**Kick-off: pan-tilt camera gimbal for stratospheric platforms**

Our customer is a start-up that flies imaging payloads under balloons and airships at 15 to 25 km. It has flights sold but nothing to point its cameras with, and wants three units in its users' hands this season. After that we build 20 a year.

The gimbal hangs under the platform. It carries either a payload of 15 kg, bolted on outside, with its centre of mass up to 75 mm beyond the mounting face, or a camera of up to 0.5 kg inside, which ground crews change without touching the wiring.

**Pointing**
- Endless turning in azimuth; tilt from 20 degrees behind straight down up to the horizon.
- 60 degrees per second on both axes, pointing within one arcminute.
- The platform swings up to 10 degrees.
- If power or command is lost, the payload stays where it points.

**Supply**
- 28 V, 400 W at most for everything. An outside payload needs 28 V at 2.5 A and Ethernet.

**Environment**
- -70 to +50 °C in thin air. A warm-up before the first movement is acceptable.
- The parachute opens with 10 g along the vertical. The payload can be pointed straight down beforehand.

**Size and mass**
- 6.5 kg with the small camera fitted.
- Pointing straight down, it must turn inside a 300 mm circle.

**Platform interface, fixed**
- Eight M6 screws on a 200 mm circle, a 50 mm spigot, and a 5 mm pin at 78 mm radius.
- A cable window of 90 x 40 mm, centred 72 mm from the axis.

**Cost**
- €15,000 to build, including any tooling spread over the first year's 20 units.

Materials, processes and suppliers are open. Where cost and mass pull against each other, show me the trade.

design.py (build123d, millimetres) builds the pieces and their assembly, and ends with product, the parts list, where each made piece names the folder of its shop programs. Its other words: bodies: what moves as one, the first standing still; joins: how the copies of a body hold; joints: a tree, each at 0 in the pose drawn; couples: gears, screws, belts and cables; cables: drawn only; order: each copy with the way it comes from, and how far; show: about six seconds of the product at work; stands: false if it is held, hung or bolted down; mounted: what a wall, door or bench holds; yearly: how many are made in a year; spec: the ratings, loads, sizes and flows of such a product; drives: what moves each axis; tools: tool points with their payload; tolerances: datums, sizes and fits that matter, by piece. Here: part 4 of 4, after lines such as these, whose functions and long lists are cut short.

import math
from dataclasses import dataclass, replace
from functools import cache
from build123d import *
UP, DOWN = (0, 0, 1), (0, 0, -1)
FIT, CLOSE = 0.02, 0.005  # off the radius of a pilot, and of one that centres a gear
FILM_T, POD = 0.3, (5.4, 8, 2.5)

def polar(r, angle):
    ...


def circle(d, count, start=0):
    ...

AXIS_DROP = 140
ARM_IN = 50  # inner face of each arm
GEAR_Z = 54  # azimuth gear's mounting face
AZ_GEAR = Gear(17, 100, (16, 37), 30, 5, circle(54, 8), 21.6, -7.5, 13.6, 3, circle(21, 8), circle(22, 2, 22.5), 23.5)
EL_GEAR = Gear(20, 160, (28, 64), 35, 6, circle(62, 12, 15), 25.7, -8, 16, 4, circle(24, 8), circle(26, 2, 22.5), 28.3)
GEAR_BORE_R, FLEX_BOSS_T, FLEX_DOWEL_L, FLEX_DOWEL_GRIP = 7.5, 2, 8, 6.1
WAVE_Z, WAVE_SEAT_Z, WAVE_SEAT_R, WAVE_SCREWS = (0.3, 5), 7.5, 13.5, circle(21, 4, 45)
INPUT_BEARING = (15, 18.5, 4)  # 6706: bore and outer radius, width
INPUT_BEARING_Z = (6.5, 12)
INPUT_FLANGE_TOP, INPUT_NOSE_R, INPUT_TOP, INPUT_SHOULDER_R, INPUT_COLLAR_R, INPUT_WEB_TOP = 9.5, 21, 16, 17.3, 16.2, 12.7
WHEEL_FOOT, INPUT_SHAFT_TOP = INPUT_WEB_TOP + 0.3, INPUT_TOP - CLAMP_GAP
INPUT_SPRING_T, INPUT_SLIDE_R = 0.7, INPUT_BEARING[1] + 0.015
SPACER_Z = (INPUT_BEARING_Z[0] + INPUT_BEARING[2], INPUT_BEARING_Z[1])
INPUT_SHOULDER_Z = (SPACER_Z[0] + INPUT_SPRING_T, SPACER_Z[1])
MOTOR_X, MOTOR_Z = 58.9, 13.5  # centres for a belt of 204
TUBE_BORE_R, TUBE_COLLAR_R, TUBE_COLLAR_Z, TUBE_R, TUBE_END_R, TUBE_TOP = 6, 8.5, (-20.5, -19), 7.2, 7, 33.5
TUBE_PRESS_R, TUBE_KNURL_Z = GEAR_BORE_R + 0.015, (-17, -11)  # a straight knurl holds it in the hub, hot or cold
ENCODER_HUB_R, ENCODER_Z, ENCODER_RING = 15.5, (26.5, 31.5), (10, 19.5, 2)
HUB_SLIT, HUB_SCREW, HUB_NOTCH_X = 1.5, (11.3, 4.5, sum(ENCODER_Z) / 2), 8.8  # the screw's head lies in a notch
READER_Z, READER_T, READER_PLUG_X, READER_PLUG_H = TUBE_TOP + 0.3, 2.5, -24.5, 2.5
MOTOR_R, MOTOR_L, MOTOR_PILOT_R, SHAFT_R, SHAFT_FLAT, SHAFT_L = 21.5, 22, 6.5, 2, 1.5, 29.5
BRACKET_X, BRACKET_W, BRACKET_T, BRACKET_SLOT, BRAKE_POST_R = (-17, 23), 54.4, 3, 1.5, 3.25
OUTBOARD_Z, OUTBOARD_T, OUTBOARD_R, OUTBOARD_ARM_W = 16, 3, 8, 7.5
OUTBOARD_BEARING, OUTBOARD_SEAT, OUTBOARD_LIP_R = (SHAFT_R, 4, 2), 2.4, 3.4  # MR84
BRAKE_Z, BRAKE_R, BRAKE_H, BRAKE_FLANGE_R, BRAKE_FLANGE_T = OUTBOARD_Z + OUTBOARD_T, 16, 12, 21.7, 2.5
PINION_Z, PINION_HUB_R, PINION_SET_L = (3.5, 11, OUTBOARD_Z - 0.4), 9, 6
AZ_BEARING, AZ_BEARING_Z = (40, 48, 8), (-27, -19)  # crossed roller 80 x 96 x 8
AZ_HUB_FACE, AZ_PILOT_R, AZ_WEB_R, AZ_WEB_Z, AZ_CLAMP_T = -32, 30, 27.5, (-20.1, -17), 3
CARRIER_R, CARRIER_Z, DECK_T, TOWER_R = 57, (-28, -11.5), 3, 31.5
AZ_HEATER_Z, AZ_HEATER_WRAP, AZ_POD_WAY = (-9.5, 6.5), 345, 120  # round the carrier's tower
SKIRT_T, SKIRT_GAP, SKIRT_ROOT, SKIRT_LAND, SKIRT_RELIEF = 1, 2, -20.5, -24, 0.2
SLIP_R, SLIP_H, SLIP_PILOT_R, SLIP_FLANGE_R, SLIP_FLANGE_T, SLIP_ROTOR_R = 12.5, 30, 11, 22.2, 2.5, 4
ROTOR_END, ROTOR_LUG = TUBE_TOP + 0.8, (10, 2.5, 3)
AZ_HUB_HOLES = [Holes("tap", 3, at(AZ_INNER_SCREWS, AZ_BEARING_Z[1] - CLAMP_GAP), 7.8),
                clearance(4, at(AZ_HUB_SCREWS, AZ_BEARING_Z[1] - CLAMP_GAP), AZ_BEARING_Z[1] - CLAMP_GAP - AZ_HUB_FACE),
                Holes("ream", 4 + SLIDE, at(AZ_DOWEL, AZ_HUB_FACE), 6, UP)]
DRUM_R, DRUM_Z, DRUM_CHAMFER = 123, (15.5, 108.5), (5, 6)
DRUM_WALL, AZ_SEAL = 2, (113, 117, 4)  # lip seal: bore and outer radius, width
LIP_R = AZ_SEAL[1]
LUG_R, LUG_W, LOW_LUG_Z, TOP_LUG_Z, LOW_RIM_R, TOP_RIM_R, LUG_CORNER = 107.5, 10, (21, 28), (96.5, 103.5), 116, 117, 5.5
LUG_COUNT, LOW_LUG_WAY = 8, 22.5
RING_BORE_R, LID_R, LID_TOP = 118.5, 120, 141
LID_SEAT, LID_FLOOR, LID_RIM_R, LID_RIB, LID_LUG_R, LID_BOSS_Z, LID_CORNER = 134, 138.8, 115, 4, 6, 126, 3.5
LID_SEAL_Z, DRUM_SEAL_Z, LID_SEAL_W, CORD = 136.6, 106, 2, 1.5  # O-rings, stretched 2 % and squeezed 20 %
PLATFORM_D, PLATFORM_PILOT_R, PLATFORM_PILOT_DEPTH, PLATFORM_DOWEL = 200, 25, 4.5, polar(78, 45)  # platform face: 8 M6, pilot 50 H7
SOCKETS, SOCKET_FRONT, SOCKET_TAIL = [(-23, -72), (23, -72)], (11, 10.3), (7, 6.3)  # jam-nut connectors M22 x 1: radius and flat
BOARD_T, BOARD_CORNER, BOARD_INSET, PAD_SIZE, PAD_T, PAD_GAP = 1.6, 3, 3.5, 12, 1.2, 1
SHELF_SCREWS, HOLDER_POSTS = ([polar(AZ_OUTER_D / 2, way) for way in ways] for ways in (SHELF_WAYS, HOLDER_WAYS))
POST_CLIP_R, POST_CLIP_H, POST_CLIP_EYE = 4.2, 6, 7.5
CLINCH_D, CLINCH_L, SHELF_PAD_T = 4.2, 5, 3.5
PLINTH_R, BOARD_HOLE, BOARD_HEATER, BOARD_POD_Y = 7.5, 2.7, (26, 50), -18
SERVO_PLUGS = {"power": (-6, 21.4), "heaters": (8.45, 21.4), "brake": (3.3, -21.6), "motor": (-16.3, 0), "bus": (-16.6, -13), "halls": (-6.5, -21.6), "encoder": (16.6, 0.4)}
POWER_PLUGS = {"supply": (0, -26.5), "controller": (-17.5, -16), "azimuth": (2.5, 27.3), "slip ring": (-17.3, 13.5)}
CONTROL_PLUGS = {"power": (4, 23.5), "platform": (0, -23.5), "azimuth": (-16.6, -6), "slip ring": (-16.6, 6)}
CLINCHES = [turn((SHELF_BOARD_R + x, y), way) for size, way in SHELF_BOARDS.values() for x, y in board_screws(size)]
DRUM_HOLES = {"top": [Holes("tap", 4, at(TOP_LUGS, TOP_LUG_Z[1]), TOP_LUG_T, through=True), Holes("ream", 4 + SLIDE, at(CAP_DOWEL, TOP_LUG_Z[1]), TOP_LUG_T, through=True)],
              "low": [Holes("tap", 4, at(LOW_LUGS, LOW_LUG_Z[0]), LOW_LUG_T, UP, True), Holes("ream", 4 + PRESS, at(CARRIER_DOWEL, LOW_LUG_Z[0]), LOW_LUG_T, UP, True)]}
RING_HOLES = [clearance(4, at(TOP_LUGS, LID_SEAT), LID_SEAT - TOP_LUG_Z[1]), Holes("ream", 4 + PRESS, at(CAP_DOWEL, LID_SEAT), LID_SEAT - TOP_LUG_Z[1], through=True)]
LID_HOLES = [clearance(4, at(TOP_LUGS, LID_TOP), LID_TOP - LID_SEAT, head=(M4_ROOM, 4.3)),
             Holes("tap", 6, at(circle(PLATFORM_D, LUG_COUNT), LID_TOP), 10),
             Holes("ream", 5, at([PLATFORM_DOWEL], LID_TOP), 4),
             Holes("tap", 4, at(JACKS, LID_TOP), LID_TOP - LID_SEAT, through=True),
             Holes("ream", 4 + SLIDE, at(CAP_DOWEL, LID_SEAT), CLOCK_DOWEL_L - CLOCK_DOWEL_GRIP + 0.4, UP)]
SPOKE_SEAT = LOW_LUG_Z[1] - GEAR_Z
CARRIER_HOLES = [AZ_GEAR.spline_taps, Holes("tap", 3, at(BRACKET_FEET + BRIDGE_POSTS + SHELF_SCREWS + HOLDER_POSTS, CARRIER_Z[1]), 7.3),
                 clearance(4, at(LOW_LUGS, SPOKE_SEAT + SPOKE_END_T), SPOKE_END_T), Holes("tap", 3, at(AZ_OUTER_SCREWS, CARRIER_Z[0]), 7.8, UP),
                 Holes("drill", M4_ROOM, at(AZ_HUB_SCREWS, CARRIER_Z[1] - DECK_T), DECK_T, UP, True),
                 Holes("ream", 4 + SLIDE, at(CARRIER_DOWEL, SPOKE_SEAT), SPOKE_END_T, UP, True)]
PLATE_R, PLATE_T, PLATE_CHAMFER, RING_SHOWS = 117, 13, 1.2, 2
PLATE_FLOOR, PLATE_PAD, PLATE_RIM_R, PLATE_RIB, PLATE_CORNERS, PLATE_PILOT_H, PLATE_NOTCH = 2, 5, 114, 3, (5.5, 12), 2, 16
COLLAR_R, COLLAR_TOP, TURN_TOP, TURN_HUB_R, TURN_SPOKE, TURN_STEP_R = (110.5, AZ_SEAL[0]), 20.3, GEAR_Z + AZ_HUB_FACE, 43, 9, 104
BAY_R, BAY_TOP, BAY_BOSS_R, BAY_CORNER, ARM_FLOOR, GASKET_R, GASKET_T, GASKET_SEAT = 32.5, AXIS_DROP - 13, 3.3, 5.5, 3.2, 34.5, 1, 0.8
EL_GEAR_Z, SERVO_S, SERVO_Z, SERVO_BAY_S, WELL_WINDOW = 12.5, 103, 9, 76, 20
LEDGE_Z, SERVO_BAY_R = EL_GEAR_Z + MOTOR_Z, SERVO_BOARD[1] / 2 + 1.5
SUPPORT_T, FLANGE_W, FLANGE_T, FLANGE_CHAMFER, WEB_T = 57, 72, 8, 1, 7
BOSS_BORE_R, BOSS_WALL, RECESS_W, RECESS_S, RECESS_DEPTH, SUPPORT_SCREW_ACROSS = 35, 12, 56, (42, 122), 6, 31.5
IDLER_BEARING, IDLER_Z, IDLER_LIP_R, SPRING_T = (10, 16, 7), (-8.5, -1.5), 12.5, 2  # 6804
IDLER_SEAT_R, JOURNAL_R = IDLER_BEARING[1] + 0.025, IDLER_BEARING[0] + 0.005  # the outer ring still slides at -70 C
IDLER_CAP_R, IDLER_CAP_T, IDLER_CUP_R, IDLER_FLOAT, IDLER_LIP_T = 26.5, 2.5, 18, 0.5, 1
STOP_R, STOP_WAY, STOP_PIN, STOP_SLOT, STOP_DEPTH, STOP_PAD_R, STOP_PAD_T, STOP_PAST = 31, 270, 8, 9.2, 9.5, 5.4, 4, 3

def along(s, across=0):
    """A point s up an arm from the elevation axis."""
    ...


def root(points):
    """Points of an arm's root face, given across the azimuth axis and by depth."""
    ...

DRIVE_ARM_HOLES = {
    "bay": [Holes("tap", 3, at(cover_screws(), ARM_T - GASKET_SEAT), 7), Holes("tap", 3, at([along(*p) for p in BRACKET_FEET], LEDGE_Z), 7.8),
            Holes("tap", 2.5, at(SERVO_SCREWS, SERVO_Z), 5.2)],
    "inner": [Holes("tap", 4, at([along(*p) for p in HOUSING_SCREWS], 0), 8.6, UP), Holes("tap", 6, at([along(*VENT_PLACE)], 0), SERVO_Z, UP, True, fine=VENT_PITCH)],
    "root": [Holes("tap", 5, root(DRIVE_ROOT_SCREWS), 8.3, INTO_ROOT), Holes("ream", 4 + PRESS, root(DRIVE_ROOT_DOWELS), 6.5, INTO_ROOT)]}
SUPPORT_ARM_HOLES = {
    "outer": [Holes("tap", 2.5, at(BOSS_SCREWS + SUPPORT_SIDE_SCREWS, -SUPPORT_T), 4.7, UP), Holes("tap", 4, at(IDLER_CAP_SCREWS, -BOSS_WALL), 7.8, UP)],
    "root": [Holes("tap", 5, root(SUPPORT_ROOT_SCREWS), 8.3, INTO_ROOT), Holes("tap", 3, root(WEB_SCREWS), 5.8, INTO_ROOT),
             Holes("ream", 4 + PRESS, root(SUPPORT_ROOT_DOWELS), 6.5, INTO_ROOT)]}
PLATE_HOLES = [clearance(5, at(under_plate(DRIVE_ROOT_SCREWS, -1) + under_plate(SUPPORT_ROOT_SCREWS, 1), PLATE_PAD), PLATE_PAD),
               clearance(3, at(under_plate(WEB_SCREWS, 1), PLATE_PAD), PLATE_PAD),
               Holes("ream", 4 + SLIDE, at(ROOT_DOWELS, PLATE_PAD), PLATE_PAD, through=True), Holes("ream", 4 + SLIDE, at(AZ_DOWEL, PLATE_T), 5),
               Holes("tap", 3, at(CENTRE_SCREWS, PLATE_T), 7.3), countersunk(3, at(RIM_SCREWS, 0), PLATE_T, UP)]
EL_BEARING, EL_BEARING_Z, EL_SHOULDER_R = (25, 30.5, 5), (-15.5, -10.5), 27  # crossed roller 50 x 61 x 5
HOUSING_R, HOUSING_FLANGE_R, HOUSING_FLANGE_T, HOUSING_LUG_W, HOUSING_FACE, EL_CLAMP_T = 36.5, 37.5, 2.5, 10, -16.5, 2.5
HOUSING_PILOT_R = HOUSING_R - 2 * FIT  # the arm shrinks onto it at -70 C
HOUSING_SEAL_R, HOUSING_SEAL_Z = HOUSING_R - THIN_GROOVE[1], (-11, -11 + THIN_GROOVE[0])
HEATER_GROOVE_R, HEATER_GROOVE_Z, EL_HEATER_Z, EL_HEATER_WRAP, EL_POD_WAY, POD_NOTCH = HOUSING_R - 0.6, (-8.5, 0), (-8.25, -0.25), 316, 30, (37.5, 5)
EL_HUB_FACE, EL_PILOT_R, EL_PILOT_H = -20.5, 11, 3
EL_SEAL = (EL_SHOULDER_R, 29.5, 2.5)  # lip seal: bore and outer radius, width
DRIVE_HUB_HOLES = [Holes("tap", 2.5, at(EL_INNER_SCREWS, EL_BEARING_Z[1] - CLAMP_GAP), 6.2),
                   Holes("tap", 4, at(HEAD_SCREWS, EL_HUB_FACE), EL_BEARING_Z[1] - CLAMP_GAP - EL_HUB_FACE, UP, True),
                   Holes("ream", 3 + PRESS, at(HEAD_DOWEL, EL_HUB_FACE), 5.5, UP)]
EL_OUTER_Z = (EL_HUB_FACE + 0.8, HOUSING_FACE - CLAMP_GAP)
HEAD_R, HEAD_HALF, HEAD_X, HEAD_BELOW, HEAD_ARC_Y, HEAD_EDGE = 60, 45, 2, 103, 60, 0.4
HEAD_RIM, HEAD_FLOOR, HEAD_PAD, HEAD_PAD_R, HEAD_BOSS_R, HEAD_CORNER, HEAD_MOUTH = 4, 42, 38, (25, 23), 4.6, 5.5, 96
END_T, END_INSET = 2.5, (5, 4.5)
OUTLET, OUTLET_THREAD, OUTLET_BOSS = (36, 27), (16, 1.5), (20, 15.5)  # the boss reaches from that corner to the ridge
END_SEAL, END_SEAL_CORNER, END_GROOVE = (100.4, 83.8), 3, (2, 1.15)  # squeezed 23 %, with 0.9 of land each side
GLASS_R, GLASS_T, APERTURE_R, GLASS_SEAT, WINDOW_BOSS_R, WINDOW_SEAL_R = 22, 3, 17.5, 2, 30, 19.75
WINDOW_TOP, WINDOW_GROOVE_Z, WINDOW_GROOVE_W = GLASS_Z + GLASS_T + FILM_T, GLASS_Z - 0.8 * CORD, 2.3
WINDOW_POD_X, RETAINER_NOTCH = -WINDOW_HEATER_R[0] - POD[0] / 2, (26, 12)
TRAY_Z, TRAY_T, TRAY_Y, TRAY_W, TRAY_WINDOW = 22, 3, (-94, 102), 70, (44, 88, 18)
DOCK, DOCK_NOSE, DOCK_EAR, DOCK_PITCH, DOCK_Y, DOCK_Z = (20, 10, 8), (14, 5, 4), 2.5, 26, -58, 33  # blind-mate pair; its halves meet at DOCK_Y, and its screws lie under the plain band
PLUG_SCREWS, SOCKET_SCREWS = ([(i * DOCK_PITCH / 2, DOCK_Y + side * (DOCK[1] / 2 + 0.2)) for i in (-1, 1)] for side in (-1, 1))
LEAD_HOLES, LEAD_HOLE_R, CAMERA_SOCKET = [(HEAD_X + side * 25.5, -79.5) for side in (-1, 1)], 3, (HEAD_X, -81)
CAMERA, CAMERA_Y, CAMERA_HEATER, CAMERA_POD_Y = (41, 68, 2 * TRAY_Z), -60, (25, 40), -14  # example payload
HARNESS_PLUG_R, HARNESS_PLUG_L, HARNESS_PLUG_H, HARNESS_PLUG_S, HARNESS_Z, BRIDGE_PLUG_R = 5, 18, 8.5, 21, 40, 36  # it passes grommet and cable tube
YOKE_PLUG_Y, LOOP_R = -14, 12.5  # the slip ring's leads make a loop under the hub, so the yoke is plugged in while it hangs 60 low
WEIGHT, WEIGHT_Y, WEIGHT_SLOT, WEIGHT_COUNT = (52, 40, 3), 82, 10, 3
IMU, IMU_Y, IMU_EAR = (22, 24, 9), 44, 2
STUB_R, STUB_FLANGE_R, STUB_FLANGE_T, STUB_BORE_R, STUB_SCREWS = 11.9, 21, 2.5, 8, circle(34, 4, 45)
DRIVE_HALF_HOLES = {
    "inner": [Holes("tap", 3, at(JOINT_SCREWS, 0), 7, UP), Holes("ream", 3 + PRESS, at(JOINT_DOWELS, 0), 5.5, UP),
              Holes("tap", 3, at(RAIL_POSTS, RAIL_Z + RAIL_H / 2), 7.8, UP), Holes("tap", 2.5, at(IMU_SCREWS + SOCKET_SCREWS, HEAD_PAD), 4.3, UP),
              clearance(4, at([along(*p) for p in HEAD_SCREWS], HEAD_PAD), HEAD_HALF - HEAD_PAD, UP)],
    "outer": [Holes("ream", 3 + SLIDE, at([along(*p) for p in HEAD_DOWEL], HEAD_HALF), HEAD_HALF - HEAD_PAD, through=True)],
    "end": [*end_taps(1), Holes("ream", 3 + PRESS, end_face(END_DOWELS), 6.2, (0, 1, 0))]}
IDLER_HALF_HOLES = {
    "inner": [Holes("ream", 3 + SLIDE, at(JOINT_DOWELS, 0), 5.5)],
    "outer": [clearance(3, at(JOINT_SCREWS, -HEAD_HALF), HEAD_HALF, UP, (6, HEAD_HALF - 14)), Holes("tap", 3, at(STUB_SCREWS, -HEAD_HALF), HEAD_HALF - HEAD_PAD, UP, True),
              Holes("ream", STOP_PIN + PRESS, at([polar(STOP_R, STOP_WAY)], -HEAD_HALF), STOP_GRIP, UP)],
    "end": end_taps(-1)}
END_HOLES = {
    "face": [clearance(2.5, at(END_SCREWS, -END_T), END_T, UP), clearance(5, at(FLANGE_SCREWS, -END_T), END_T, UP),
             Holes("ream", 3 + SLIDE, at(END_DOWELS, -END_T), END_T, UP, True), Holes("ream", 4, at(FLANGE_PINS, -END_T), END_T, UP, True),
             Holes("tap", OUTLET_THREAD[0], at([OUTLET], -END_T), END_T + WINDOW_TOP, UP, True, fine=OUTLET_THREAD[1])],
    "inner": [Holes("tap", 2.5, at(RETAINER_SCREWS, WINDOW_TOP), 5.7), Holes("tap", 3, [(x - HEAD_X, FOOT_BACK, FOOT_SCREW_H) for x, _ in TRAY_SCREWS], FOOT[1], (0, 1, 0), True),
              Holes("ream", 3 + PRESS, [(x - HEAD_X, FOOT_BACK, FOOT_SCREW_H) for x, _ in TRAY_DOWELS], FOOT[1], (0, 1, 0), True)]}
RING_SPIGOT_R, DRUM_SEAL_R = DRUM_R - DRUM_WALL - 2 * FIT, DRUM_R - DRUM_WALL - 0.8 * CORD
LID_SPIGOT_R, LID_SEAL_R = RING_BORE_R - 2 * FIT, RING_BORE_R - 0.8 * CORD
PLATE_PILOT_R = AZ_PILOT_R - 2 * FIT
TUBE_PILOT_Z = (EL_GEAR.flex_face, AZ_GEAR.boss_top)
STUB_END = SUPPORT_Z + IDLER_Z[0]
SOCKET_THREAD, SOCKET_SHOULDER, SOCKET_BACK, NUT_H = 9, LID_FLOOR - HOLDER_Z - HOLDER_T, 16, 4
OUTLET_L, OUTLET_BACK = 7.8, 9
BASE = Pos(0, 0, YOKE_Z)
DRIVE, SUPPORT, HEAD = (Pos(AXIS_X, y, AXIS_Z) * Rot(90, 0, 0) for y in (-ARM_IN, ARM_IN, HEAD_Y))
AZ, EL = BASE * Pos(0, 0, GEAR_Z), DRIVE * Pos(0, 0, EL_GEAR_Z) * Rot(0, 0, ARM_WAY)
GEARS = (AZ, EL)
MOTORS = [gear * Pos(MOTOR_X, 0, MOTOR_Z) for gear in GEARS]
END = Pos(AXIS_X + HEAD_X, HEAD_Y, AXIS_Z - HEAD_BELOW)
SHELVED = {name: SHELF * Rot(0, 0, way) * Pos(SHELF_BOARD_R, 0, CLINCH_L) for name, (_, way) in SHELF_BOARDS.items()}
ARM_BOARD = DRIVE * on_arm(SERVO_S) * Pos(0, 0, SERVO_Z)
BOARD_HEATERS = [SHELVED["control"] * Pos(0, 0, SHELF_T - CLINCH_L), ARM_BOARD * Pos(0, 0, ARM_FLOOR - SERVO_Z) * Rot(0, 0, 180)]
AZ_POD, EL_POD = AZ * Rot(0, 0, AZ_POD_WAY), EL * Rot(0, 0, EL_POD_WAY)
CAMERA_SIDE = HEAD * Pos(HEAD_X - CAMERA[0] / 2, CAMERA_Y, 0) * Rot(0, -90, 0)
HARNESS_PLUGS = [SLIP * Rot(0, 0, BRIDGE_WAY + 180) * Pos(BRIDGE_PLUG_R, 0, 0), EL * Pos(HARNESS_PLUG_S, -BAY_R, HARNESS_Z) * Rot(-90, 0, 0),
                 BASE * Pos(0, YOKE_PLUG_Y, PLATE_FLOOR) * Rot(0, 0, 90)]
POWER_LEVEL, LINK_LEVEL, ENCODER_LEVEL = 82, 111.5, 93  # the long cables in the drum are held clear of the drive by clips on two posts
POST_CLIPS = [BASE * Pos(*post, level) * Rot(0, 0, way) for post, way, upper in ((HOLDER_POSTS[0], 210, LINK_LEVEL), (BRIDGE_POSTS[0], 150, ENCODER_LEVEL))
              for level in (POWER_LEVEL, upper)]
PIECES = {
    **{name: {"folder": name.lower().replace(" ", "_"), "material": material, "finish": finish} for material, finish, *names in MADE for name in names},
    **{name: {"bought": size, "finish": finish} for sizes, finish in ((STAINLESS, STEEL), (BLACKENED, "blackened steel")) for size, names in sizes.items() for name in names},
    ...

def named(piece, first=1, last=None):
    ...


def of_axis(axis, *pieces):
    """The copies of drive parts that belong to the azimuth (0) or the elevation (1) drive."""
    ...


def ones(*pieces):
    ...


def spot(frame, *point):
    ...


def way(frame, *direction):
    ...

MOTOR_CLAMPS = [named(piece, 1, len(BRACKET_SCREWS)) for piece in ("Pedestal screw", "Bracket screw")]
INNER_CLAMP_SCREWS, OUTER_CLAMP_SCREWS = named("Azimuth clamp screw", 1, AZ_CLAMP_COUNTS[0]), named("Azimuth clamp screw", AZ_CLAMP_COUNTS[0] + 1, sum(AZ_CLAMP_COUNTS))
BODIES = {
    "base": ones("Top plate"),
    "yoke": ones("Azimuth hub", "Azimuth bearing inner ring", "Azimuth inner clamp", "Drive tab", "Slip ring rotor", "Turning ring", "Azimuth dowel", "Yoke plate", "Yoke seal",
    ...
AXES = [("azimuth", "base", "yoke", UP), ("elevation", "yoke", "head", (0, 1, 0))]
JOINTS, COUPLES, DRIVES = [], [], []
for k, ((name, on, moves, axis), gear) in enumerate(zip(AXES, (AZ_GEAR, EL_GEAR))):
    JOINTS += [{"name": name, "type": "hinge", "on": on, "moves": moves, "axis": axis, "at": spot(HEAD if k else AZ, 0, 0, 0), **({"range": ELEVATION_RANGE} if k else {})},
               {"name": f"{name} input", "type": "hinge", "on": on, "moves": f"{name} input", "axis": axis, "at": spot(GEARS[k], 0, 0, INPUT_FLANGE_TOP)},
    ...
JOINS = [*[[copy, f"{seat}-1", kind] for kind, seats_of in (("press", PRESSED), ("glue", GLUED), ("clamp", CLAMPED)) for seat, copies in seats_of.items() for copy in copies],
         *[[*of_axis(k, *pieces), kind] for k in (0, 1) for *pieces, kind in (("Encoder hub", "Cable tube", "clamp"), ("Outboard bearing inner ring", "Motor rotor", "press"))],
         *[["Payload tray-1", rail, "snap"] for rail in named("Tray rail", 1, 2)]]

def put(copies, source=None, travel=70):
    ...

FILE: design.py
def group(name, source, travel, *steps):
    return [{"group": name, "steps": list(steps)}, put([f"@{name}"], source, travel)]


def gear_steps(k):
    """From the heater to the encoder's hub."""
    name, up, down, side = AXES[k][0], way(GEARS[k], *UP), way(GEARS[k], *DOWN), way(GEARS[k], 0, 1, 0)
    own = lambda *pieces: of_axis(k, *pieces)
    lower, upper = zip(own("Input bearing inner ring"), own("Input bearing outer ring"))
    return [{"put": own("Gear heater"), "in_place": "wound"}, put(own("Circular spline"), up), put(own("Flexspline"), up), put(own("Flexspline screw"), up),
            *group(f"{name} input", up, 70, put(own("Input housing")), put(own("Input spring"), down), put(list(lower), down), put(own("Input spacer"), up), put(list(upper), up),
                   put(own("Input shaft"), down), put(own("Wave generator"), down), put(own("Input pulley"), up), put(own("Pulley screw"), up)),
            put(own("Spline screw"), up), put(own("Encoder hub"), up), put(own("Encoder clamp screw"), side)]


def motor_steps(k):
    """Motor, belt, brake and encoder. The belt goes round the pinion at the bench, and drops over the large pulley with the motor."""
    name, up, down, side = AXES[k][0], way(GEARS[k], *UP), way(GEARS[k], *DOWN), way(GEARS[k], -1, 0, 0)
    own = lambda *pieces: of_axis(k, *pieces)
    return [*group(f"{name} motor", up, 80, put(own("Motor bracket")), put(own("Motor stator", "Motor rotor"), down), put(own("Motor screw"), up),
                   *group(f"{name} pinion", up, 40, put(own("Motor pulley")), put(own("Belt"), down)), put(own("Pulley set screw"), side)),
            put(MOTOR_CLAMPS[k], up), put(own("Outboard plate"), up), put(own("Outboard bearing inner ring", "Outboard bearing outer ring"), up),
            put(own("Brake body", "Brake disc"), up), put(own("Brake screw"), up),
            put(own("Encoder ring"), up), *([] if k else [put(ones("Drive tab"), up)]), put(own("Encoder screw"), up),
            put(own("Encoder post"), up), put(own("Encoder reader"), up), put(own("Reader screw"), up)]


NEAR, FAR = (0, -1, 0), (0, 1, 0)  # toward the drive arm's cover, toward the support arm
ORDER = [
    put(ones("Drum")), put(ones("Azimuth seal"), DOWN), put(named("Clocking dowel", 3), UP, 110),
    *group("azimuth unit", UP, 130, put(ones("Bearing carrier")),
           *group("azimuth spindle", DOWN, 90, put(ones("Azimuth hub")), put(ones("Cable tube"), DOWN), put(of_axis(0, "Flexspline dowel"), UP),
                  put(ones("Azimuth bearing inner ring", "Azimuth bearing outer ring"), UP), put(ones("Azimuth inner clamp"), UP), put(INNER_CLAMP_SCREWS, UP)),
           put(ones("Azimuth outer clamp"), DOWN), put(OUTER_CLAMP_SCREWS, DOWN), *gear_steps(0),
           *group("shelf", UP, 70, put(ones("Board shelf")), put(named("Board standoff", 1, len(CLINCHES)), DOWN), put(named("Shelf pad", 1, 2) + ones("Board heater"), UP)),
           put(named("Shelf screw", 1, len(SHELF_SCREWS)), UP), put(ones("Servo board", "Power board", "Controller board"), UP), put(named("Board screw", 1, 12), UP),
           put(named("Holder standoff", 1, 2) + named("Bridge standoff", 1, 2), UP), put(["Post clip-1", "Post clip-3"], UP), put(["Post clip-2", "Post clip-4"], UP),
           put(ones("Motor pedestal"), UP), *motor_steps(0), put(ones("Slip ring bridge"), UP), put(named("Bridge screw", 1, 2), UP),
           put(ones("Slip ring stator", "Slip ring rotor"), UP), put(named("Slip ring screw", 1, 3), UP), put(ones("Harness plug"), UP)),
    put(named("Carrier screw", 1, 8), UP, 110),
    *group("yoke", DOWN, 60, put(ones("Drive arm")), put(named("Root dowel", 1, 2), UP), put(ones("Membrane vent"), FAR),
           *group("elevation cartridge", FAR, 90, put(ones("Gear housing")), put(ones("Housing seal"), NEAR),
                  *group("elevation spindle", FAR, 90, put(ones("Drive hub")), put(named("Cable tube", 2), FAR), put(ones("Grommet", "Head dowel"), FAR),
                         put(of_axis(1, "Flexspline dowel"), NEAR), put(ones("Elevation bearing inner ring", "Elevation bearing outer ring"), NEAR),
                         put(ones("Elevation inner clamp"), NEAR), put(named("Elevation clamp screw", 1, 4), NEAR)),
                  put(ones("Elevation outer clamp"), FAR), put(named("Elevation clamp screw", 5, 12), FAR), put(ones("Elevation seal"), FAR), *gear_steps(1)),
           put(named("Housing screw", 1, 4), FAR), put(["Thermal pad-1", "Board heater-2"], NEAR), put(named("Servo board", 2), NEAR), put(named("Board screw", 13, 16), NEAR),
           *motor_steps(1), put(named("Harness plug", 2), NEAR),
           *group("drive half", FAR, 40, put(ones("Head drive half")), put(named("Head dowel", 2, 3), FAR), put(named("End plate dowel", 1, 2), DOWN),
                  put(ones("Inertial unit", "Dock socket"), FAR), put(named("Inertial unit screw", 1, 2) + named("Dock socket screw", 1, 2), FAR), put(named("Cable clip", 2), FAR),
                  put(named("Tray rail", 1, 2), FAR), put(named("Rail screw", 1, 4), FAR), put(ones("Shell gasket"), FAR)),
           put(named("Hub screw", 1, 8), FAR),
           *group("idler half", FAR, 70, put(ones("Head idler half")), put(ones("Stop pin"), FAR), put(ones("Idler stub"), NEAR), put(named("Stub screw", 1, 4), NEAR)),
           put(named("Shell screw", 1, 7), FAR),
           *group("support arm", FAR, 40, put(ones("Support arm")), put(named("Stop pad", 1, 2), NEAR)),
           put(ones("Idler bearing inner ring", "Idler bearing outer ring"), FAR),
           *group("turntable", UP, 40, put(ones("Turning ring")), put(ones("Azimuth dowel"), UP), put(ones("Yoke seal"), DOWN), put(ones("Yoke plate"), DOWN),
                  put(named("Centre screw", 1, 8), UP), put(named("Rim screw", 1, 8), DOWN), put(["Cable clip-1", "Harness plug-3"], UP)),
           put(named("Pull dowel", 1, 2), UP), put(named("Root screw", 1, 7), UP), put(named("Web screw", 1, 2), UP),
           put(ones("Wave spring"), FAR), put(ones("Idler cap"), FAR), put(named("Idler cap screw", 1, 6), FAR),
           put(ones("Support cover"), FAR), put(named("Support cover screw", 1, 8), FAR)),
    put(named("Turning ring screw", 1, 6), UP, 110),
    put(ones("Connector holder"), UP), put(named("Holder screw", 1, 2), UP), put(ones("Power connector", "Data connector"), UP),
    put(ones("Cover gasket"), NEAR), put(ones("Arm cover"), NEAR), put(named("Cover screw", 1, 12), NEAR),
    *group("finned ring", UP, 70, put(ones("Finned ring")), put(ones("Drum seal"), DOWN), put(named("Clocking dowel", 1), UP), put(named("Clocking dowel", 2), DOWN)),
    *group("top plate", UP, 70, put(ones("Top plate")), put(ones("Top plate seal"), DOWN), put(named("Jacking screw", 1, 2), UP)),
    put(named("Top plate screw", 1, 8), UP), put(named("Jam nut", 1, 2), UP),
    *group("payload drawer", DOWN, 215, put(ones("End plate")), put(ones("Window seal", "End plate seal"), UP), put(ones("Window"), UP),
           put(ones("Window heater"), UP), put(ones("Window retainer"), UP), put(named("Retainer screw", 1, 4), UP),
           *group("payload", UP, 40, put(ones("Payload tray")), put(named("Camera dowel", 1, 2), FAR), put(named("Lead grommet", 1, 2), NEAR), put(ones("Camera"), FAR),
                  put(ones("Camera heater"), (-1, 0, 0)), put(named("Camera screw", 1, 4), NEAR), put(ones("Dock plug"), NEAR), put(named("Dock plug screw", 1, 2), NEAR),
                  *[put([weight], FAR) for weight in named("Trim weight", 1, WEIGHT_COUNT)], put(named("Weight screw", 1, 2), FAR)),
           put(named("Tray screw", 1, 2), FAR), put(named("Tray dowel", 1, 2), FAR), put(ones("Payload socket"), UP)),
    put(named("End plate screw", 1, 4), DOWN)]

BEND = 3.6  # a cable's bend radius, in diameters
LEAD = 0.9  # a heater's wire, AWG 24
POWER_WIRE, RETURN_WIRE, SIGNAL_WIRE, DATA_WIRE = "red plastic", "black plastic", "white plastic", "blue plastic"


def run(body, frame, *points):
    return [(body, (frame * Pos(*point)).position) for point in points]


def plug(body, frame, place, rise):
    """From a socket on a board to the first corner above it."""
    return run(body, frame, (*place, BOARD_T), (*place, rise))


def cable(d, finish, *legs):
    """A cable through the corners of its legs, each corner rounded."""
    bodies, points = zip(*[corner for leg in legs for corner in leg])
    ways = [(b - a).normalized() for a, b in zip(points, points[1:])]
    through = [(bodies[0], points[0], ways[0])]
    for body, point, before, after in zip(bodies[1:], points[1:], ways, ways[1:]):
        back = BEND * d * math.tan(math.radians(before.get_angle(after)) / 2)
        through += [(body, point - before * back, before), (body, point + after * back, after)]
    through.append((bodies[-1], points[-1], ways[-1]))
    return {"d": d, "finish": finish, "through": [[body, [round(v, 2) for v in point], [round(v, 3) for v in heading]] for body, point, heading in through]}


def pair(*legs, across=None):
    """Both leads of a heater, side by side."""
    middle = cable(1.2 * LEAD, POWER_WIRE, *legs)["through"]
    before, sides = Vector(middle[0][2]), []
    side = Plane((0, 0, 0), x_dir=across, z_dir=before).x_dir * 0.55 * LEAD
    for _, _, heading in middle:
        if before.get_angle(Vector(heading)) > 0.5:
            side = side.rotate(Axis((0, 0, 0), before.cross(Vector(heading))), before.get_angle(Vector(heading)))
        before, sides = Vector(heading), sides + [side]
    return [{"d": LEAD, "finish": finish, "through": [[body, [round(v, 2) for v in Vector(point) + side * sign], heading] for (body, point, heading), side in zip(middle, sides)]}
            for finish, sign in ((POWER_WIRE, 1), (RETURN_WIRE, -1))]


def on_shelf(board, name, level, aside=0):
    """From a socket of a board on the shelf up to a level of the base."""
    x, y = {"servo": SERVO_PLUGS, "power": POWER_PLUGS, "control": CONTROL_PLUGS}[board][name]
    return plug("base", SHELVED[board], (x + aside, y), level - GEAR_Z - CARRIER_Z[1] - CLINCH_L)


def in_drum(*points):
    return run("base", BASE, *points)


def in_arm(name, level, aside=0):
    """From a socket of the drive arm's board up to a level of the elevation gear."""
    x, y = SERVO_PLUGS[name]
    return plug("yoke", ARM_BOARD, (x + aside, y), level + EL_GEAR_Z - SERVO_Z)


def from_socket(k, aside, level):
    x, y = SOCKETS[k]
    return in_drum((x + aside, y, LID_FLOOR - SOCKET_BACK), (x + aside, y, level))


def to_slip_ring(angle, level):
    return in_drum((*polar(SLIP_R, angle), level))


def to_stator(body, motor, y):
    return run(body, motor, (math.sqrt(MOTOR_R ** 2 - y ** 2), y, -2.4))


def through_clip(k, side):
    """Through the eye of a clip on a post, along its +y (1) or -y (-1)."""
    return run("base", POST_CLIPS[k], (POST_CLIP_EYE, -8 * side, 0), (POST_CLIP_EYE, 8 * side, 0))


def service_loop(lane):
    """From the slip ring's rotor down the tube, once round the room under the hub, and into the yoke's plug; the two lanes (1, -1) lie one over the other."""
    level, ring = PLATE_FLOOR + HARNESS_PLUG_H + 1.6 * lane, [(-7, -LOOP_R), *circle(2 * LOOP_R / math.cos(math.pi / 8), 8, 292.5)[:6]]
    start = polar(1.9 * lane, -60)
    return run("yoke", BASE, (*start, GEAR_Z + ROTOR_END), (*start, level + 18), *[(LOOP_R + x, y, level + 1.5 * (6 - k)) for k, (x, y) in enumerate(ring)],
               (0, YOKE_PLUG_Y + HARNESS_PLUG_L / 2, level))


def down_the_yoke(start, x, depth):
    """From the yoke's plug across the plate and through the root of the drive arm."""
    level, end = (PLATE_PAD + PLATE_T) / 2, YOKE_PLUG_Y - HARNESS_PLUG_L / 2
    return run("yoke", BASE, (start[0], end, PLATE_FLOOR + HARNESS_PLUG_H + start[1]), (x, end - 14, level), (x, -ARM_IN - depth, level), (x, -ARM_IN - depth, BAY_TOP - AXIS_DROP - 5))


def harness(lane, end):
    """One end of a lane through the harness plug: 1 toward the arm's root, -1 toward the axis."""
    return run("yoke", EL, (HARNESS_PLUG_S + end * HARNESS_PLUG_L / 2, lane, HARNESS_Z))


def bridge_plug(along_it):
    """A point on the axis of the plug that stands on the slip ring's bridge."""
    return run("base", HARNESS_PLUGS[0], (along_it, 0, HARNESS_PLUG_H))


def from_dock(aside, *points):
    """From the back of the drawer's plug."""
    return run("head", HEAD, (aside, PLUG_SCREWS[0][1] - DOCK[1] / 2, DOCK_Z), *points)


def into_the_head(place, level, depth):
    """Through the elevation tube, which takes the twist."""
    return run("yoke", EL, (*place, level)) + run("head", HEAD, (*along(*place), depth))


CAMERA_LANE, SENSOR_LANE = -25.7, -22.3
READER_PLUG = (READER_PLUG_X, 0, READER_Z + READER_T + READER_PLUG_H)
HEATER_PINS, POD_TOP, POD_END = 2.5, FILM_T + POD[2], BOARD_POD_Y - POD[1] / 2
(LEFT_X, LEAD_Y), (RIGHT_X, _) = LEAD_HOLES

CABLES = [
    cable(4.5, POWER_WIRE, from_socket(0, 0, 105), on_shelf("power", "supply", 80)[::-1]),
    cable(3, SIGNAL_WIRE, from_socket(1, -3, LINK_LEVEL), through_clip(1, -1), on_shelf("control", "platform", LINK_LEVEL)[::-1]),
    cable(3.5, DATA_WIRE, from_socket(1, 3, 110), bridge_plug(20), bridge_plug(HARNESS_PLUG_L / 2)),
    cable(3.5, DATA_WIRE, bridge_plug(-HARNESS_PLUG_L / 2), bridge_plug(SLIP_R - BRIDGE_PLUG_R)),
    cable(2.5, SIGNAL_WIRE, on_shelf("power", "controller", 74), on_shelf("control", "power", 74)[::-1]),
    cable(3, POWER_WIRE, on_shelf("power", "azimuth", POWER_LEVEL), through_clip(0, -1), through_clip(2, -1), on_shelf("servo", "power", POWER_LEVEL)[::-1]),
    cable(4, POWER_WIRE, on_shelf("power", "slip ring", 112), in_drum((-9, -40, 112)), to_slip_ring(257, 112)),
    cable(2, DATA_WIRE, on_shelf("control", "azimuth", 74), in_drum((-25, 36, 74), (13, 42, 74)), on_shelf("servo", "bus", 74)[::-1]),
    cable(2, DATA_WIRE, on_shelf("control", "slip ring", 107), to_slip_ring(185, 107)),
    cable(3, POWER_WIRE, on_shelf("servo", "motor", 88), in_drum((97, 7, 88), (97, 7, 65.1)), to_stator("base", MOTORS[0], 7)),
    cable(2.5, SIGNAL_WIRE, on_shelf("servo", "halls", 84), in_drum((94, 14, 84), (94, 14, 65.1)), to_stator("base", MOTORS[0], 14)),
    cable(2, POWER_WIRE, on_shelf("servo", "brake", 107), in_drum((MOTOR_X + 7, 9, 107)), run("base", MOTORS[0], (7, 9, BRAKE_Z + BRAKE_H))),
    cable(2, SIGNAL_WIRE, on_shelf("servo", "encoder", ENCODER_LEVEL), through_clip(3, 1), in_drum((-42, 0, 97)), run("base", AZ, READER_PLUG)),
    *pair(on_shelf("servo", "heaters", 69, -HEATER_PINS), in_drum((-9, 72, 69)), run("base", AZ_POD, *[(TOWER_R + 1.5, 0, z) for z in (15, (sum(AZ_HEATER_Z) + POD[1]) / 2)])),
    *pair(run("base", BOARD_HEATERS[0], (0, POD_END, 1.5), (0, -36, 1.5)), in_drum((-55, 75, 69)), on_shelf("servo", "heaters", 69, HEATER_PINS)[::-1],
          across=way(BOARD_HEATERS[0], 1, 0, 0)),
    cable(3, POWER_WIRE, service_loop(-1)), cable(3, DATA_WIRE, service_loop(1)),
    cable(3, POWER_WIRE, down_the_yoke((-2.2, -1.5), -4.9, 40), in_arm("power", 27.5)[::-1]),
    cable(2, DATA_WIRE, down_the_yoke((-1.2, 1.5), -1.9, 33), in_arm("bus", 20.5)[::-1]),
    cable(2, DATA_WIRE, down_the_yoke((1, 1.8), 0.6, 38), run("yoke", EL, (96, SENSOR_LANE, HARNESS_Z)), harness(SENSOR_LANE, 1)),
    cable(3.5, DATA_WIRE, down_the_yoke((2.4, -1.5), 4.4, 38), run("yoke", EL, (99, CAMERA_LANE, HARNESS_Z)), harness(CAMERA_LANE, 1)),
    cable(2, DATA_WIRE, harness(SENSOR_LANE, -1), run("yoke", EL, (3.8, SENSOR_LANE, HARNESS_Z)), into_the_head((3.8, 0), HARNESS_Z, 31.5), run("head", HEAD, (7, IMU_Y - 6, 31.5))),
    cable(3.5, DATA_WIRE, harness(CAMERA_LANE, -1), run("yoke", EL, (-1, CAMERA_LANE, HARNESS_Z)), into_the_head((-0.8, 0), HARNESS_Z, DOCK_Z),
          run("head", HEAD, (0, SOCKET_SCREWS[0][1] + DOCK[1] / 2, DOCK_Z))),
    cable(3, DATA_WIRE, from_dock(HEAD_X, (*CAMERA_SOCKET, DOCK_Z), (*CAMERA_SOCKET, TRAY_Z))),
    cable(2.8, DATA_WIRE, from_dock(5, (5, LEAD_Y, DOCK_Z), (RIGHT_X, LEAD_Y, DOCK_Z + 3.2), (RIGHT_X, LEAD_Y, 0)), run("head", END, (*OUTLET, WINDOW_TOP + OUTLET_BACK))),
    *pair(from_dock(-7, (-7, LEAD_Y + 0.5, DOCK_Z), (LEFT_X, LEAD_Y + 0.5, DOCK_Z), (LEFT_X, LEAD_Y + 0.5, 12)), run("head", CAMERA_SIDE, (2, CAMERA_POD_Y, POD_TOP)),
          across=way(HEAD, *UP)),
    *pair(from_dock(-4, (-4, LEAD_Y - 0.5, DOCK_Z), (LEFT_X, LEAD_Y - 0.5, DOCK_Z), (LEFT_X, LEAD_Y - 0.5, 0)), run("head", END, (WINDOW_POD_X, 0, WINDOW_TOP + POD[2])),
          across=way(HEAD, *UP)),
    cable(3, POWER_WIRE, in_arm("motor", 34), run("yoke", EL, (109.5, 3, 34), (109.5, 3, 11.1)), to_stator("yoke", MOTORS[1], 10)),
    cable(2.5, SIGNAL_WIRE, in_arm("halls", 30), run("yoke", EL, (113.5, -13, 30), (113.5, -13, 11.1)), to_stator("yoke", MOTORS[1], -8.5)),
    cable(2, POWER_WIRE, in_arm("brake", 34), run("yoke", MOTORS[1], (*polar(BRAKE_R, -35), 36.5 - MOTOR_Z))),
    cable(2, SIGNAL_WIRE, in_arm("encoder", 43.5), run("yoke", EL, (80, 24, 43.5), (5, 23, 43.5), (-14, 6, 43.5), READER_PLUG)),
    *pair(run("yoke", EL_POD, *[(HOUSING_R - 0.75, 0, z) for z in (EL_HEATER_Z[1], 34.5)]), run("yoke", EL, (45, 25.3, 34.5), (80, 25.3, 34.5)),
          in_arm("heaters", 34.5, -HEATER_PINS)[::-1], across=way(EL_POD, 0, 1, 0)),
    *pair(run("yoke", BOARD_HEATERS[1], (0, POD_END, 1.2), (0, 0.75 - SERVO_BAY_R, 1.2), (0, 0.75 - SERVO_BAY_R, 20 + EL_GEAR_Z - ARM_FLOOR)),
          in_arm("heaters", 20, HEATER_PINS)[::-1], across=way(BOARD_HEATERS[1], 1, 0, 0))]


def zone(reach):
    """The position that a seat or a dowel hole holds, that far from its datum."""
    return 0.02 if reach < 25 else 0.025 if reach < 100 else 0.03


def reamed(groups):
    return [{"at": list(Vector(mouth) + Vector(group.into) * 1.5), "d": group.d, "position": zone(math.hypot(*mouth[:2]))}
            for group in groups if group.kind == "ream" for mouth in group.mouths]


def face_at(point, within):
    """A plane face that holds its place."""
    return {"at": list(point), "place": within}


def held(face, *seats, way=0, more=()):
    """A piece's seating face (radius, height) and its seats (radius, height, size), which run true to the first of them; all are named on one side of the axis."""
    return {"general": "ISO 2768-mK", "datums": [[*polar(r, way), z] for r, z, *_ in (face, seats[0])],
            "features": [{"at": [*polar(r, way), z], "size": size, "ra": 0.8, **({"position": zone(max(r, seats[0][0], 25))} if k else {})} for k, (r, z, size) in enumerate(seats)]
            + list(more)}


def pinned(datums, groups, *features, more=()):
    """A piece that dowels locate: its datums, the groups of reamed holes, and its other seats as (point, size)."""
    return {"general": "ISO 2768-mK", "datums": [list(point) for point in datums],
            "features": reamed(groups) + [{"at": list(point), "size": size, "position": 0.04, "ra": 0.8} for point, size in features] + list(more)}


def input_seats(gear):
    return held((gear.spline_r - 1, gear.spline_t), (gear.spline_r - CLOSE, gear.spline_t + 1.5, "h6"), (INPUT_SLIDE_R, INPUT_BEARING_Z[0] + 2, "H6"),
                (INPUT_BEARING[1], INPUT_BEARING_Z[1] + 2, "H6"), way=22.5, more=[face_at((INPUT_SHOULDER_R + 0.5, 0, z), 0.03) for z in INPUT_SHOULDER_Z])


TOLERANCES = {
    "Top plate": pinned([(LID_SPIGOT_R - 1.5, 0, LID_SEAT), (LID_SPIGOT_R, 0, LID_SEAT + 1)], LID_HOLES, ((LID_SPIGOT_R, 0, LID_SEAT + 1), "h7"),
                        ((LID_SEAL_R, 0, LID_SEAL_Z), "h8"), ((PLATFORM_PILOT_R, 0, LID_TOP - 2), "H7")),
    "Finned ring": pinned([(LUG_R + 1, 0, TOP_LUG_Z[1]), (RING_SPIGOT_R, 0, TOP_LUG_Z[1] + 1)], RING_HOLES, ((RING_SPIGOT_R, 0, TOP_LUG_Z[1] + 1), "h7"),
                          ((DRUM_SEAL_R, 0, DRUM_SEAL_Z), "h8"), ((RING_BORE_R, 0, LID_SEAL_Z), "H8")),
    "Drum": pinned([(LUG_R + 1, 0, TOP_LUG_Z[1]), (DRUM_R - DRUM_WALL, 0, DRUM_SEAL_Z)], DRUM_HOLES["top"] + DRUM_HOLES["low"], ((DRUM_R - DRUM_WALL, 0, DRUM_SEAL_Z), "H8"),
                   ((*polar(LUG_R, LOW_LUG_WAY), sum(LOW_LUG_Z) / 2), "H8"), ((LIP_R, 0, LOW_LUG_Z[0] - 2), "H8")),
    "Bearing carrier": held((AZ_BEARING[1] - 1, AZ_BEARING_Z[1]), (AZ_BEARING[1], SKIRT_LAND - 1.5, "H7"), (AZ_GEAR.spline_r, AZ_GEAR.spline_t, "H6"),
                            (LUG_R - 2 * FIT, SPOKE_SEAT - 1, "h7"), way=LOW_LUG_WAY, more=reamed(CARRIER_HOLES)),
    "Azimuth hub": held((AZ_BEARING[0] + 1, AZ_BEARING_Z[0]), (AZ_BEARING[0], AZ_BEARING_Z[1] - 4, "h6"), (AZ_PILOT_R - FIT, AZ_HUB_FACE - 1, "h7"),
                        (AZ_PILOT_R - FIT, AZ_BEARING_Z[1] + 1, "h7"), (GEAR_BORE_R, TUBE_KNURL_Z[1], "H6"), more=reamed(AZ_GEAR.hub_holes + AZ_HUB_HOLES)),
    "Azimuth inner clamp": held((AZ_BEARING[0] + 1, AZ_BEARING_Z[1]), (AZ_PILOT_R, AZ_BEARING_Z[1] + 1.5, "H8")),
    "Azimuth outer clamp": held((AZ_BEARING[1] - 1, AZ_BEARING_Z[0]), (AZ_BEARING[1] - FIT, AZ_BEARING_Z[0] - 0.7, "h8")),
    "Gear housing": held((EL_BEARING[1] - 1, EL_BEARING_Z[1]), (EL_BEARING[1], EL_BEARING_Z[1] - 2, "H7"), (EL_GEAR.spline_r, EL_GEAR.spline_t, "H6"),
                         (HOUSING_PILOT_R, EL_GEAR.spline_t, "h7"), (HOUSING_SEAL_R, sum(HOUSING_SEAL_Z) / 2, "h8")),
    "Drive hub": held((EL_BEARING[0] + 1, EL_BEARING_Z[0]), (EL_BEARING[0], EL_BEARING_Z[1] - 2, "h6"), (EL_PILOT_R - FIT, EL_HUB_FACE - 1, "h7"), (GEAR_BORE_R, TUBE_KNURL_Z[1], "H6"),
                      (EL_SHOULDER_R, EL_HUB_FACE + 2, "h8"), (EL_GEAR.boss_r - FIT, EL_BEARING_Z[1] + 1, "h7"), more=reamed(EL_GEAR.hub_holes + DRIVE_HUB_HOLES)),
    "Elevation inner clamp": held((EL_BEARING[0] + 1, EL_BEARING_Z[1]), (EL_GEAR.boss_r, EL_BEARING_Z[1] + 1.5, "H8")),
    "Elevation outer clamp": held((EL_BEARING[1] - 1, EL_BEARING_Z[0]), (EL_BEARING[1] - FIT, EL_BEARING_Z[0] - 0.7, "h7"), (EL_SEAL[1], EL_OUTER_Z[0] + 1.5, "H8")),
    "Cable tube": held((TUBE_COLLAR_R - 0.5, TUBE_COLLAR_Z[1]), (TUBE_PRESS_R, TUBE_COLLAR_Z[1] + 1, "js6"), (GEAR_BORE_R - CLOSE, TUBE_PILOT_Z[0] + 1, "h6"),
                       (TUBE_END_R - FIT / 2, ENCODER_Z[1], "h6")),
    "Encoder hub": held((ENCODER_HUB_R - 1, ENCODER_Z[1]), (TUBE_END_R, HUB_SCREW[2], "H7"), (ENCODER_RING[0] - FIT, ENCODER_Z[1] + 1, "h7"), way=120),
    "Azimuth input housing": input_seats(AZ_GEAR), "Elevation input housing": input_seats(EL_GEAR),
    "Input shaft": held((INPUT_BEARING[0] + 0.5, INPUT_BEARING_Z[0]), (INPUT_BEARING[0], INPUT_BEARING_Z[0] + 2, "js6"), (WAVE_SEAT_R, WAVE_SEAT_Z - 1, "H6"),
                        (WAVE_SEAT_R, INPUT_WEB_TOP + 1.5, "H7")),
    "Input spacer": held((INPUT_COLLAR_R - 0.5, SPACER_Z[0]), (INPUT_BEARING[0] + FIT, sum(SPACER_Z) / 2, "H9"), more=[face_at((INPUT_COLLAR_R - 0.5, 0, SPACER_Z[1]), 0.01)]),
    "Input pulley": held((INPUT_BEARING[0] + 0.5, INPUT_TOP), (WAVE_SEAT_R - FIT / 2, WHEEL_FOOT + 1.5, "h7")),
    "Motor pulley": held((PINION_HUB_R - 2, PINION_Z[2]), (SHAFT_R, PINION_Z[0] + 3, "H7")),
    "Motor bracket": held((BRACKET_X[1] - 2, 0), (MOTOR_PILOT_R + FIT, BRACKET_T / 2, "H9")),
    "Outboard plate": held((OUTBOARD_R + 2, OUTBOARD_Z), (OUTBOARD_BEARING[1], BRAKE_Z - 1.5, "H7")),
    "Idler stub": held((STUB_FLANGE_R - 1, -HEAD_PAD), (STUB_R - FIT, -HEAD_PAD - 2, "h7"), (JOURNAL_R, STUB_END + 3, "js6")),
    "Idler cap": held((IDLER_CAP_R - 1, -BOSS_WALL), (IDLER_SEAT_R, IDLER_Z[0] + 3, "H6")),
    "Turning ring": held((AZ_PILOT_R + 2, TURN_TOP), (AZ_PILOT_R, TURN_TOP - 2, "H7"), (COLLAR_R[1], COLLAR_TOP - 3, "h8")),
    "Yoke plate": pinned([(PLATE_R - 1, 0, PLATE_T), (PLATE_PILOT_R, 0, PLATE_T + 1)], PLATE_HOLES, ((PLATE_PILOT_R, 0, PLATE_T + 1), "h8")),
    "Drive arm": pinned([root([(0, 5)])[0], (*along(MOTOR_X), 0)], DRIVE_ARM_HOLES["root"], ((HOUSING_R, 0, EL_GEAR_Z), "H7")),
    "Support arm": pinned([root([(6, FLANGE_T / 2 - SUPPORT_T)])[0], (0, STOP_R, 0)], SUPPORT_ARM_HOLES["root"], ((IDLER_CUP_R + IDLER_FLOAT, 0, IDLER_Z[0]), "H9")),
    "Head drive half": pinned([(0, HEAD_ARC_Y, HEAD_HALF), (EL_PILOT_R, 0, HEAD_FLOOR)], DRIVE_HALF_HOLES["inner"] + DRIVE_HALF_HOLES["outer"], ((EL_PILOT_R, 0, HEAD_FLOOR), "H7"),
                              more=[face_at((0, -HEAD_BELOW, HEAD_FLOOR), 0.04)]),
    "Head idler half": pinned([(HEAD_X + HEAD_R - 3.2, 0, 0), (STUB_R, 0, -HEAD_FLOOR)], IDLER_HALF_HOLES["inner"], ((STUB_R, 0, -HEAD_FLOOR), "H7"),
                              more=[face_at((0, -HEAD_BELOW, -HEAD_FLOOR), 0.04)]),
    "End plate": pinned([(HEAD_R - 2, 0, 0), (APERTURE_R, 0, 0)], END_HOLES["face"], ((APERTURE_R, 0, 0), "H7"), more=[face_at((END_SEAL[0] / 2, 0, -END_GROOVE[1]), 0.03)]),
    "together": [["End plate", "Head drive half"], ["Payload tray", "End plate"]]}

product = {
    "name": "Stratospheric pan-tilt camera gimbal",
    "yearly": 20,
    "pieces": PIECES,
    "bodies": BODIES,
    "joins": JOINS,
    "joints": JOINTS,
    "couples": COUPLES,
    "drives": DRIVES,
    "tools": [{"on": "End plate-1", "at": spot(END, 0, 0, -END_T), "payload_kg": 15}],
    # Rails. The platform gives 28 V, 14 A through the power connector (2 x 2.5 mm2) to the power board, fused at 15 A. From there, each behind a fuse of its own:
    #   a motor rail for each axis, 28 V 3.3 A, switched, 5 A fuse, 0.5 mm2; the elevation one runs over the slip ring's 10 A ways;
    #   standby rail 28 V 1.9 A, not switched, 5 A fuse, 0.5 mm2, to both servo boards, for their logic, encoders and heaters;
    #   payload rail 28 V 3.6 A, not switched, 5 A fuse, over the slip ring to the payload socket (2.8 A), inertial unit, camera and both heaters of the head (0.32 A);
    #   logic rail 28 V 0.5 A, 1 A fuse, to the controller board. Each board makes its own 3.3 V, 0.6 A.
    # Stop. The line SAFE is live only while the watchdog's switch and the platform's stop loop (data connector) are both closed; a break or a short to ground stops the gimbal.
    #   It turns the motor rails on, wakes both bridges and feeds both brake coils, so a motor that is driven round can't hold its brake open. The controller reads it back.
    # Each servo board drives its motor (2.1 A rated, 4.5 A peak, but held to 3.3 A from its rail and to 0.18 N m; DRV8316 bridge of 8 A; 3 x 0.5 mm2) and its brake (0.18 A, with freewheel diode), feeds its gear heater
    #   (0.71 or 0.43 A, 2 A fuse) and board heater (0.25 A, 1 A fuse), and reads its Hall sensors, winding thermistor and encoder, each by a cable of its own.
    # Each heater has its own thermostat and needs no processor: after a cold soak, boards, gears and camera are warmed above -40 C before the axes move.
    # Data. RS-485 from the data connector to the controller; CAN from there to the azimuth board and, over the slip ring, to elevation board and inertial unit;
    #   two Ethernet links from the data connector over the slip ring, to the camera and to the payload socket. There is no fan.
    # The harness parts at the plugs on the slip ring's bridge, on the yoke plate and in the drive arm, and behind the drawer. A bundle of wires is drawn as one cable
    "cables": CABLES,
    "order": ORDER,
    "show": [{"move": {"elevation": 90}, "seconds": 1.5}, {"move": {"azimuth": 90, "elevation": 60}, "seconds": 1.5},
             {"move": {"azimuth": 180, "elevation": -20}, "seconds": 1.5}, {"move": {"azimuth": 90, "elevation": 40}, "seconds": 1.5},
             {"move": {"azimuth": 0, "elevation": 0}, "seconds": 1.5}],
    "stands": False,
    "mounted": ["Top plate-1"],
    "tolerances": TOLERANCES,
    # Both axes have lip seals, and the joints that are opened have O-rings or gaskets; the others are bedded in sealant. Drum, drive arm and head are one room, which
    # breathes through the membrane vent. The boards are coated
    "spec": {"grams": 6500, "volts": 28, "watts": 400, "celsius": [-70, 50], "use": "aircraft, outdoor",
             "hot": dict.fromkeys(named("Board heater", 1, 2) + ones("Azimuth gear heater", "Elevation gear heater", "Window heater", "Camera heater"), 50)},
}
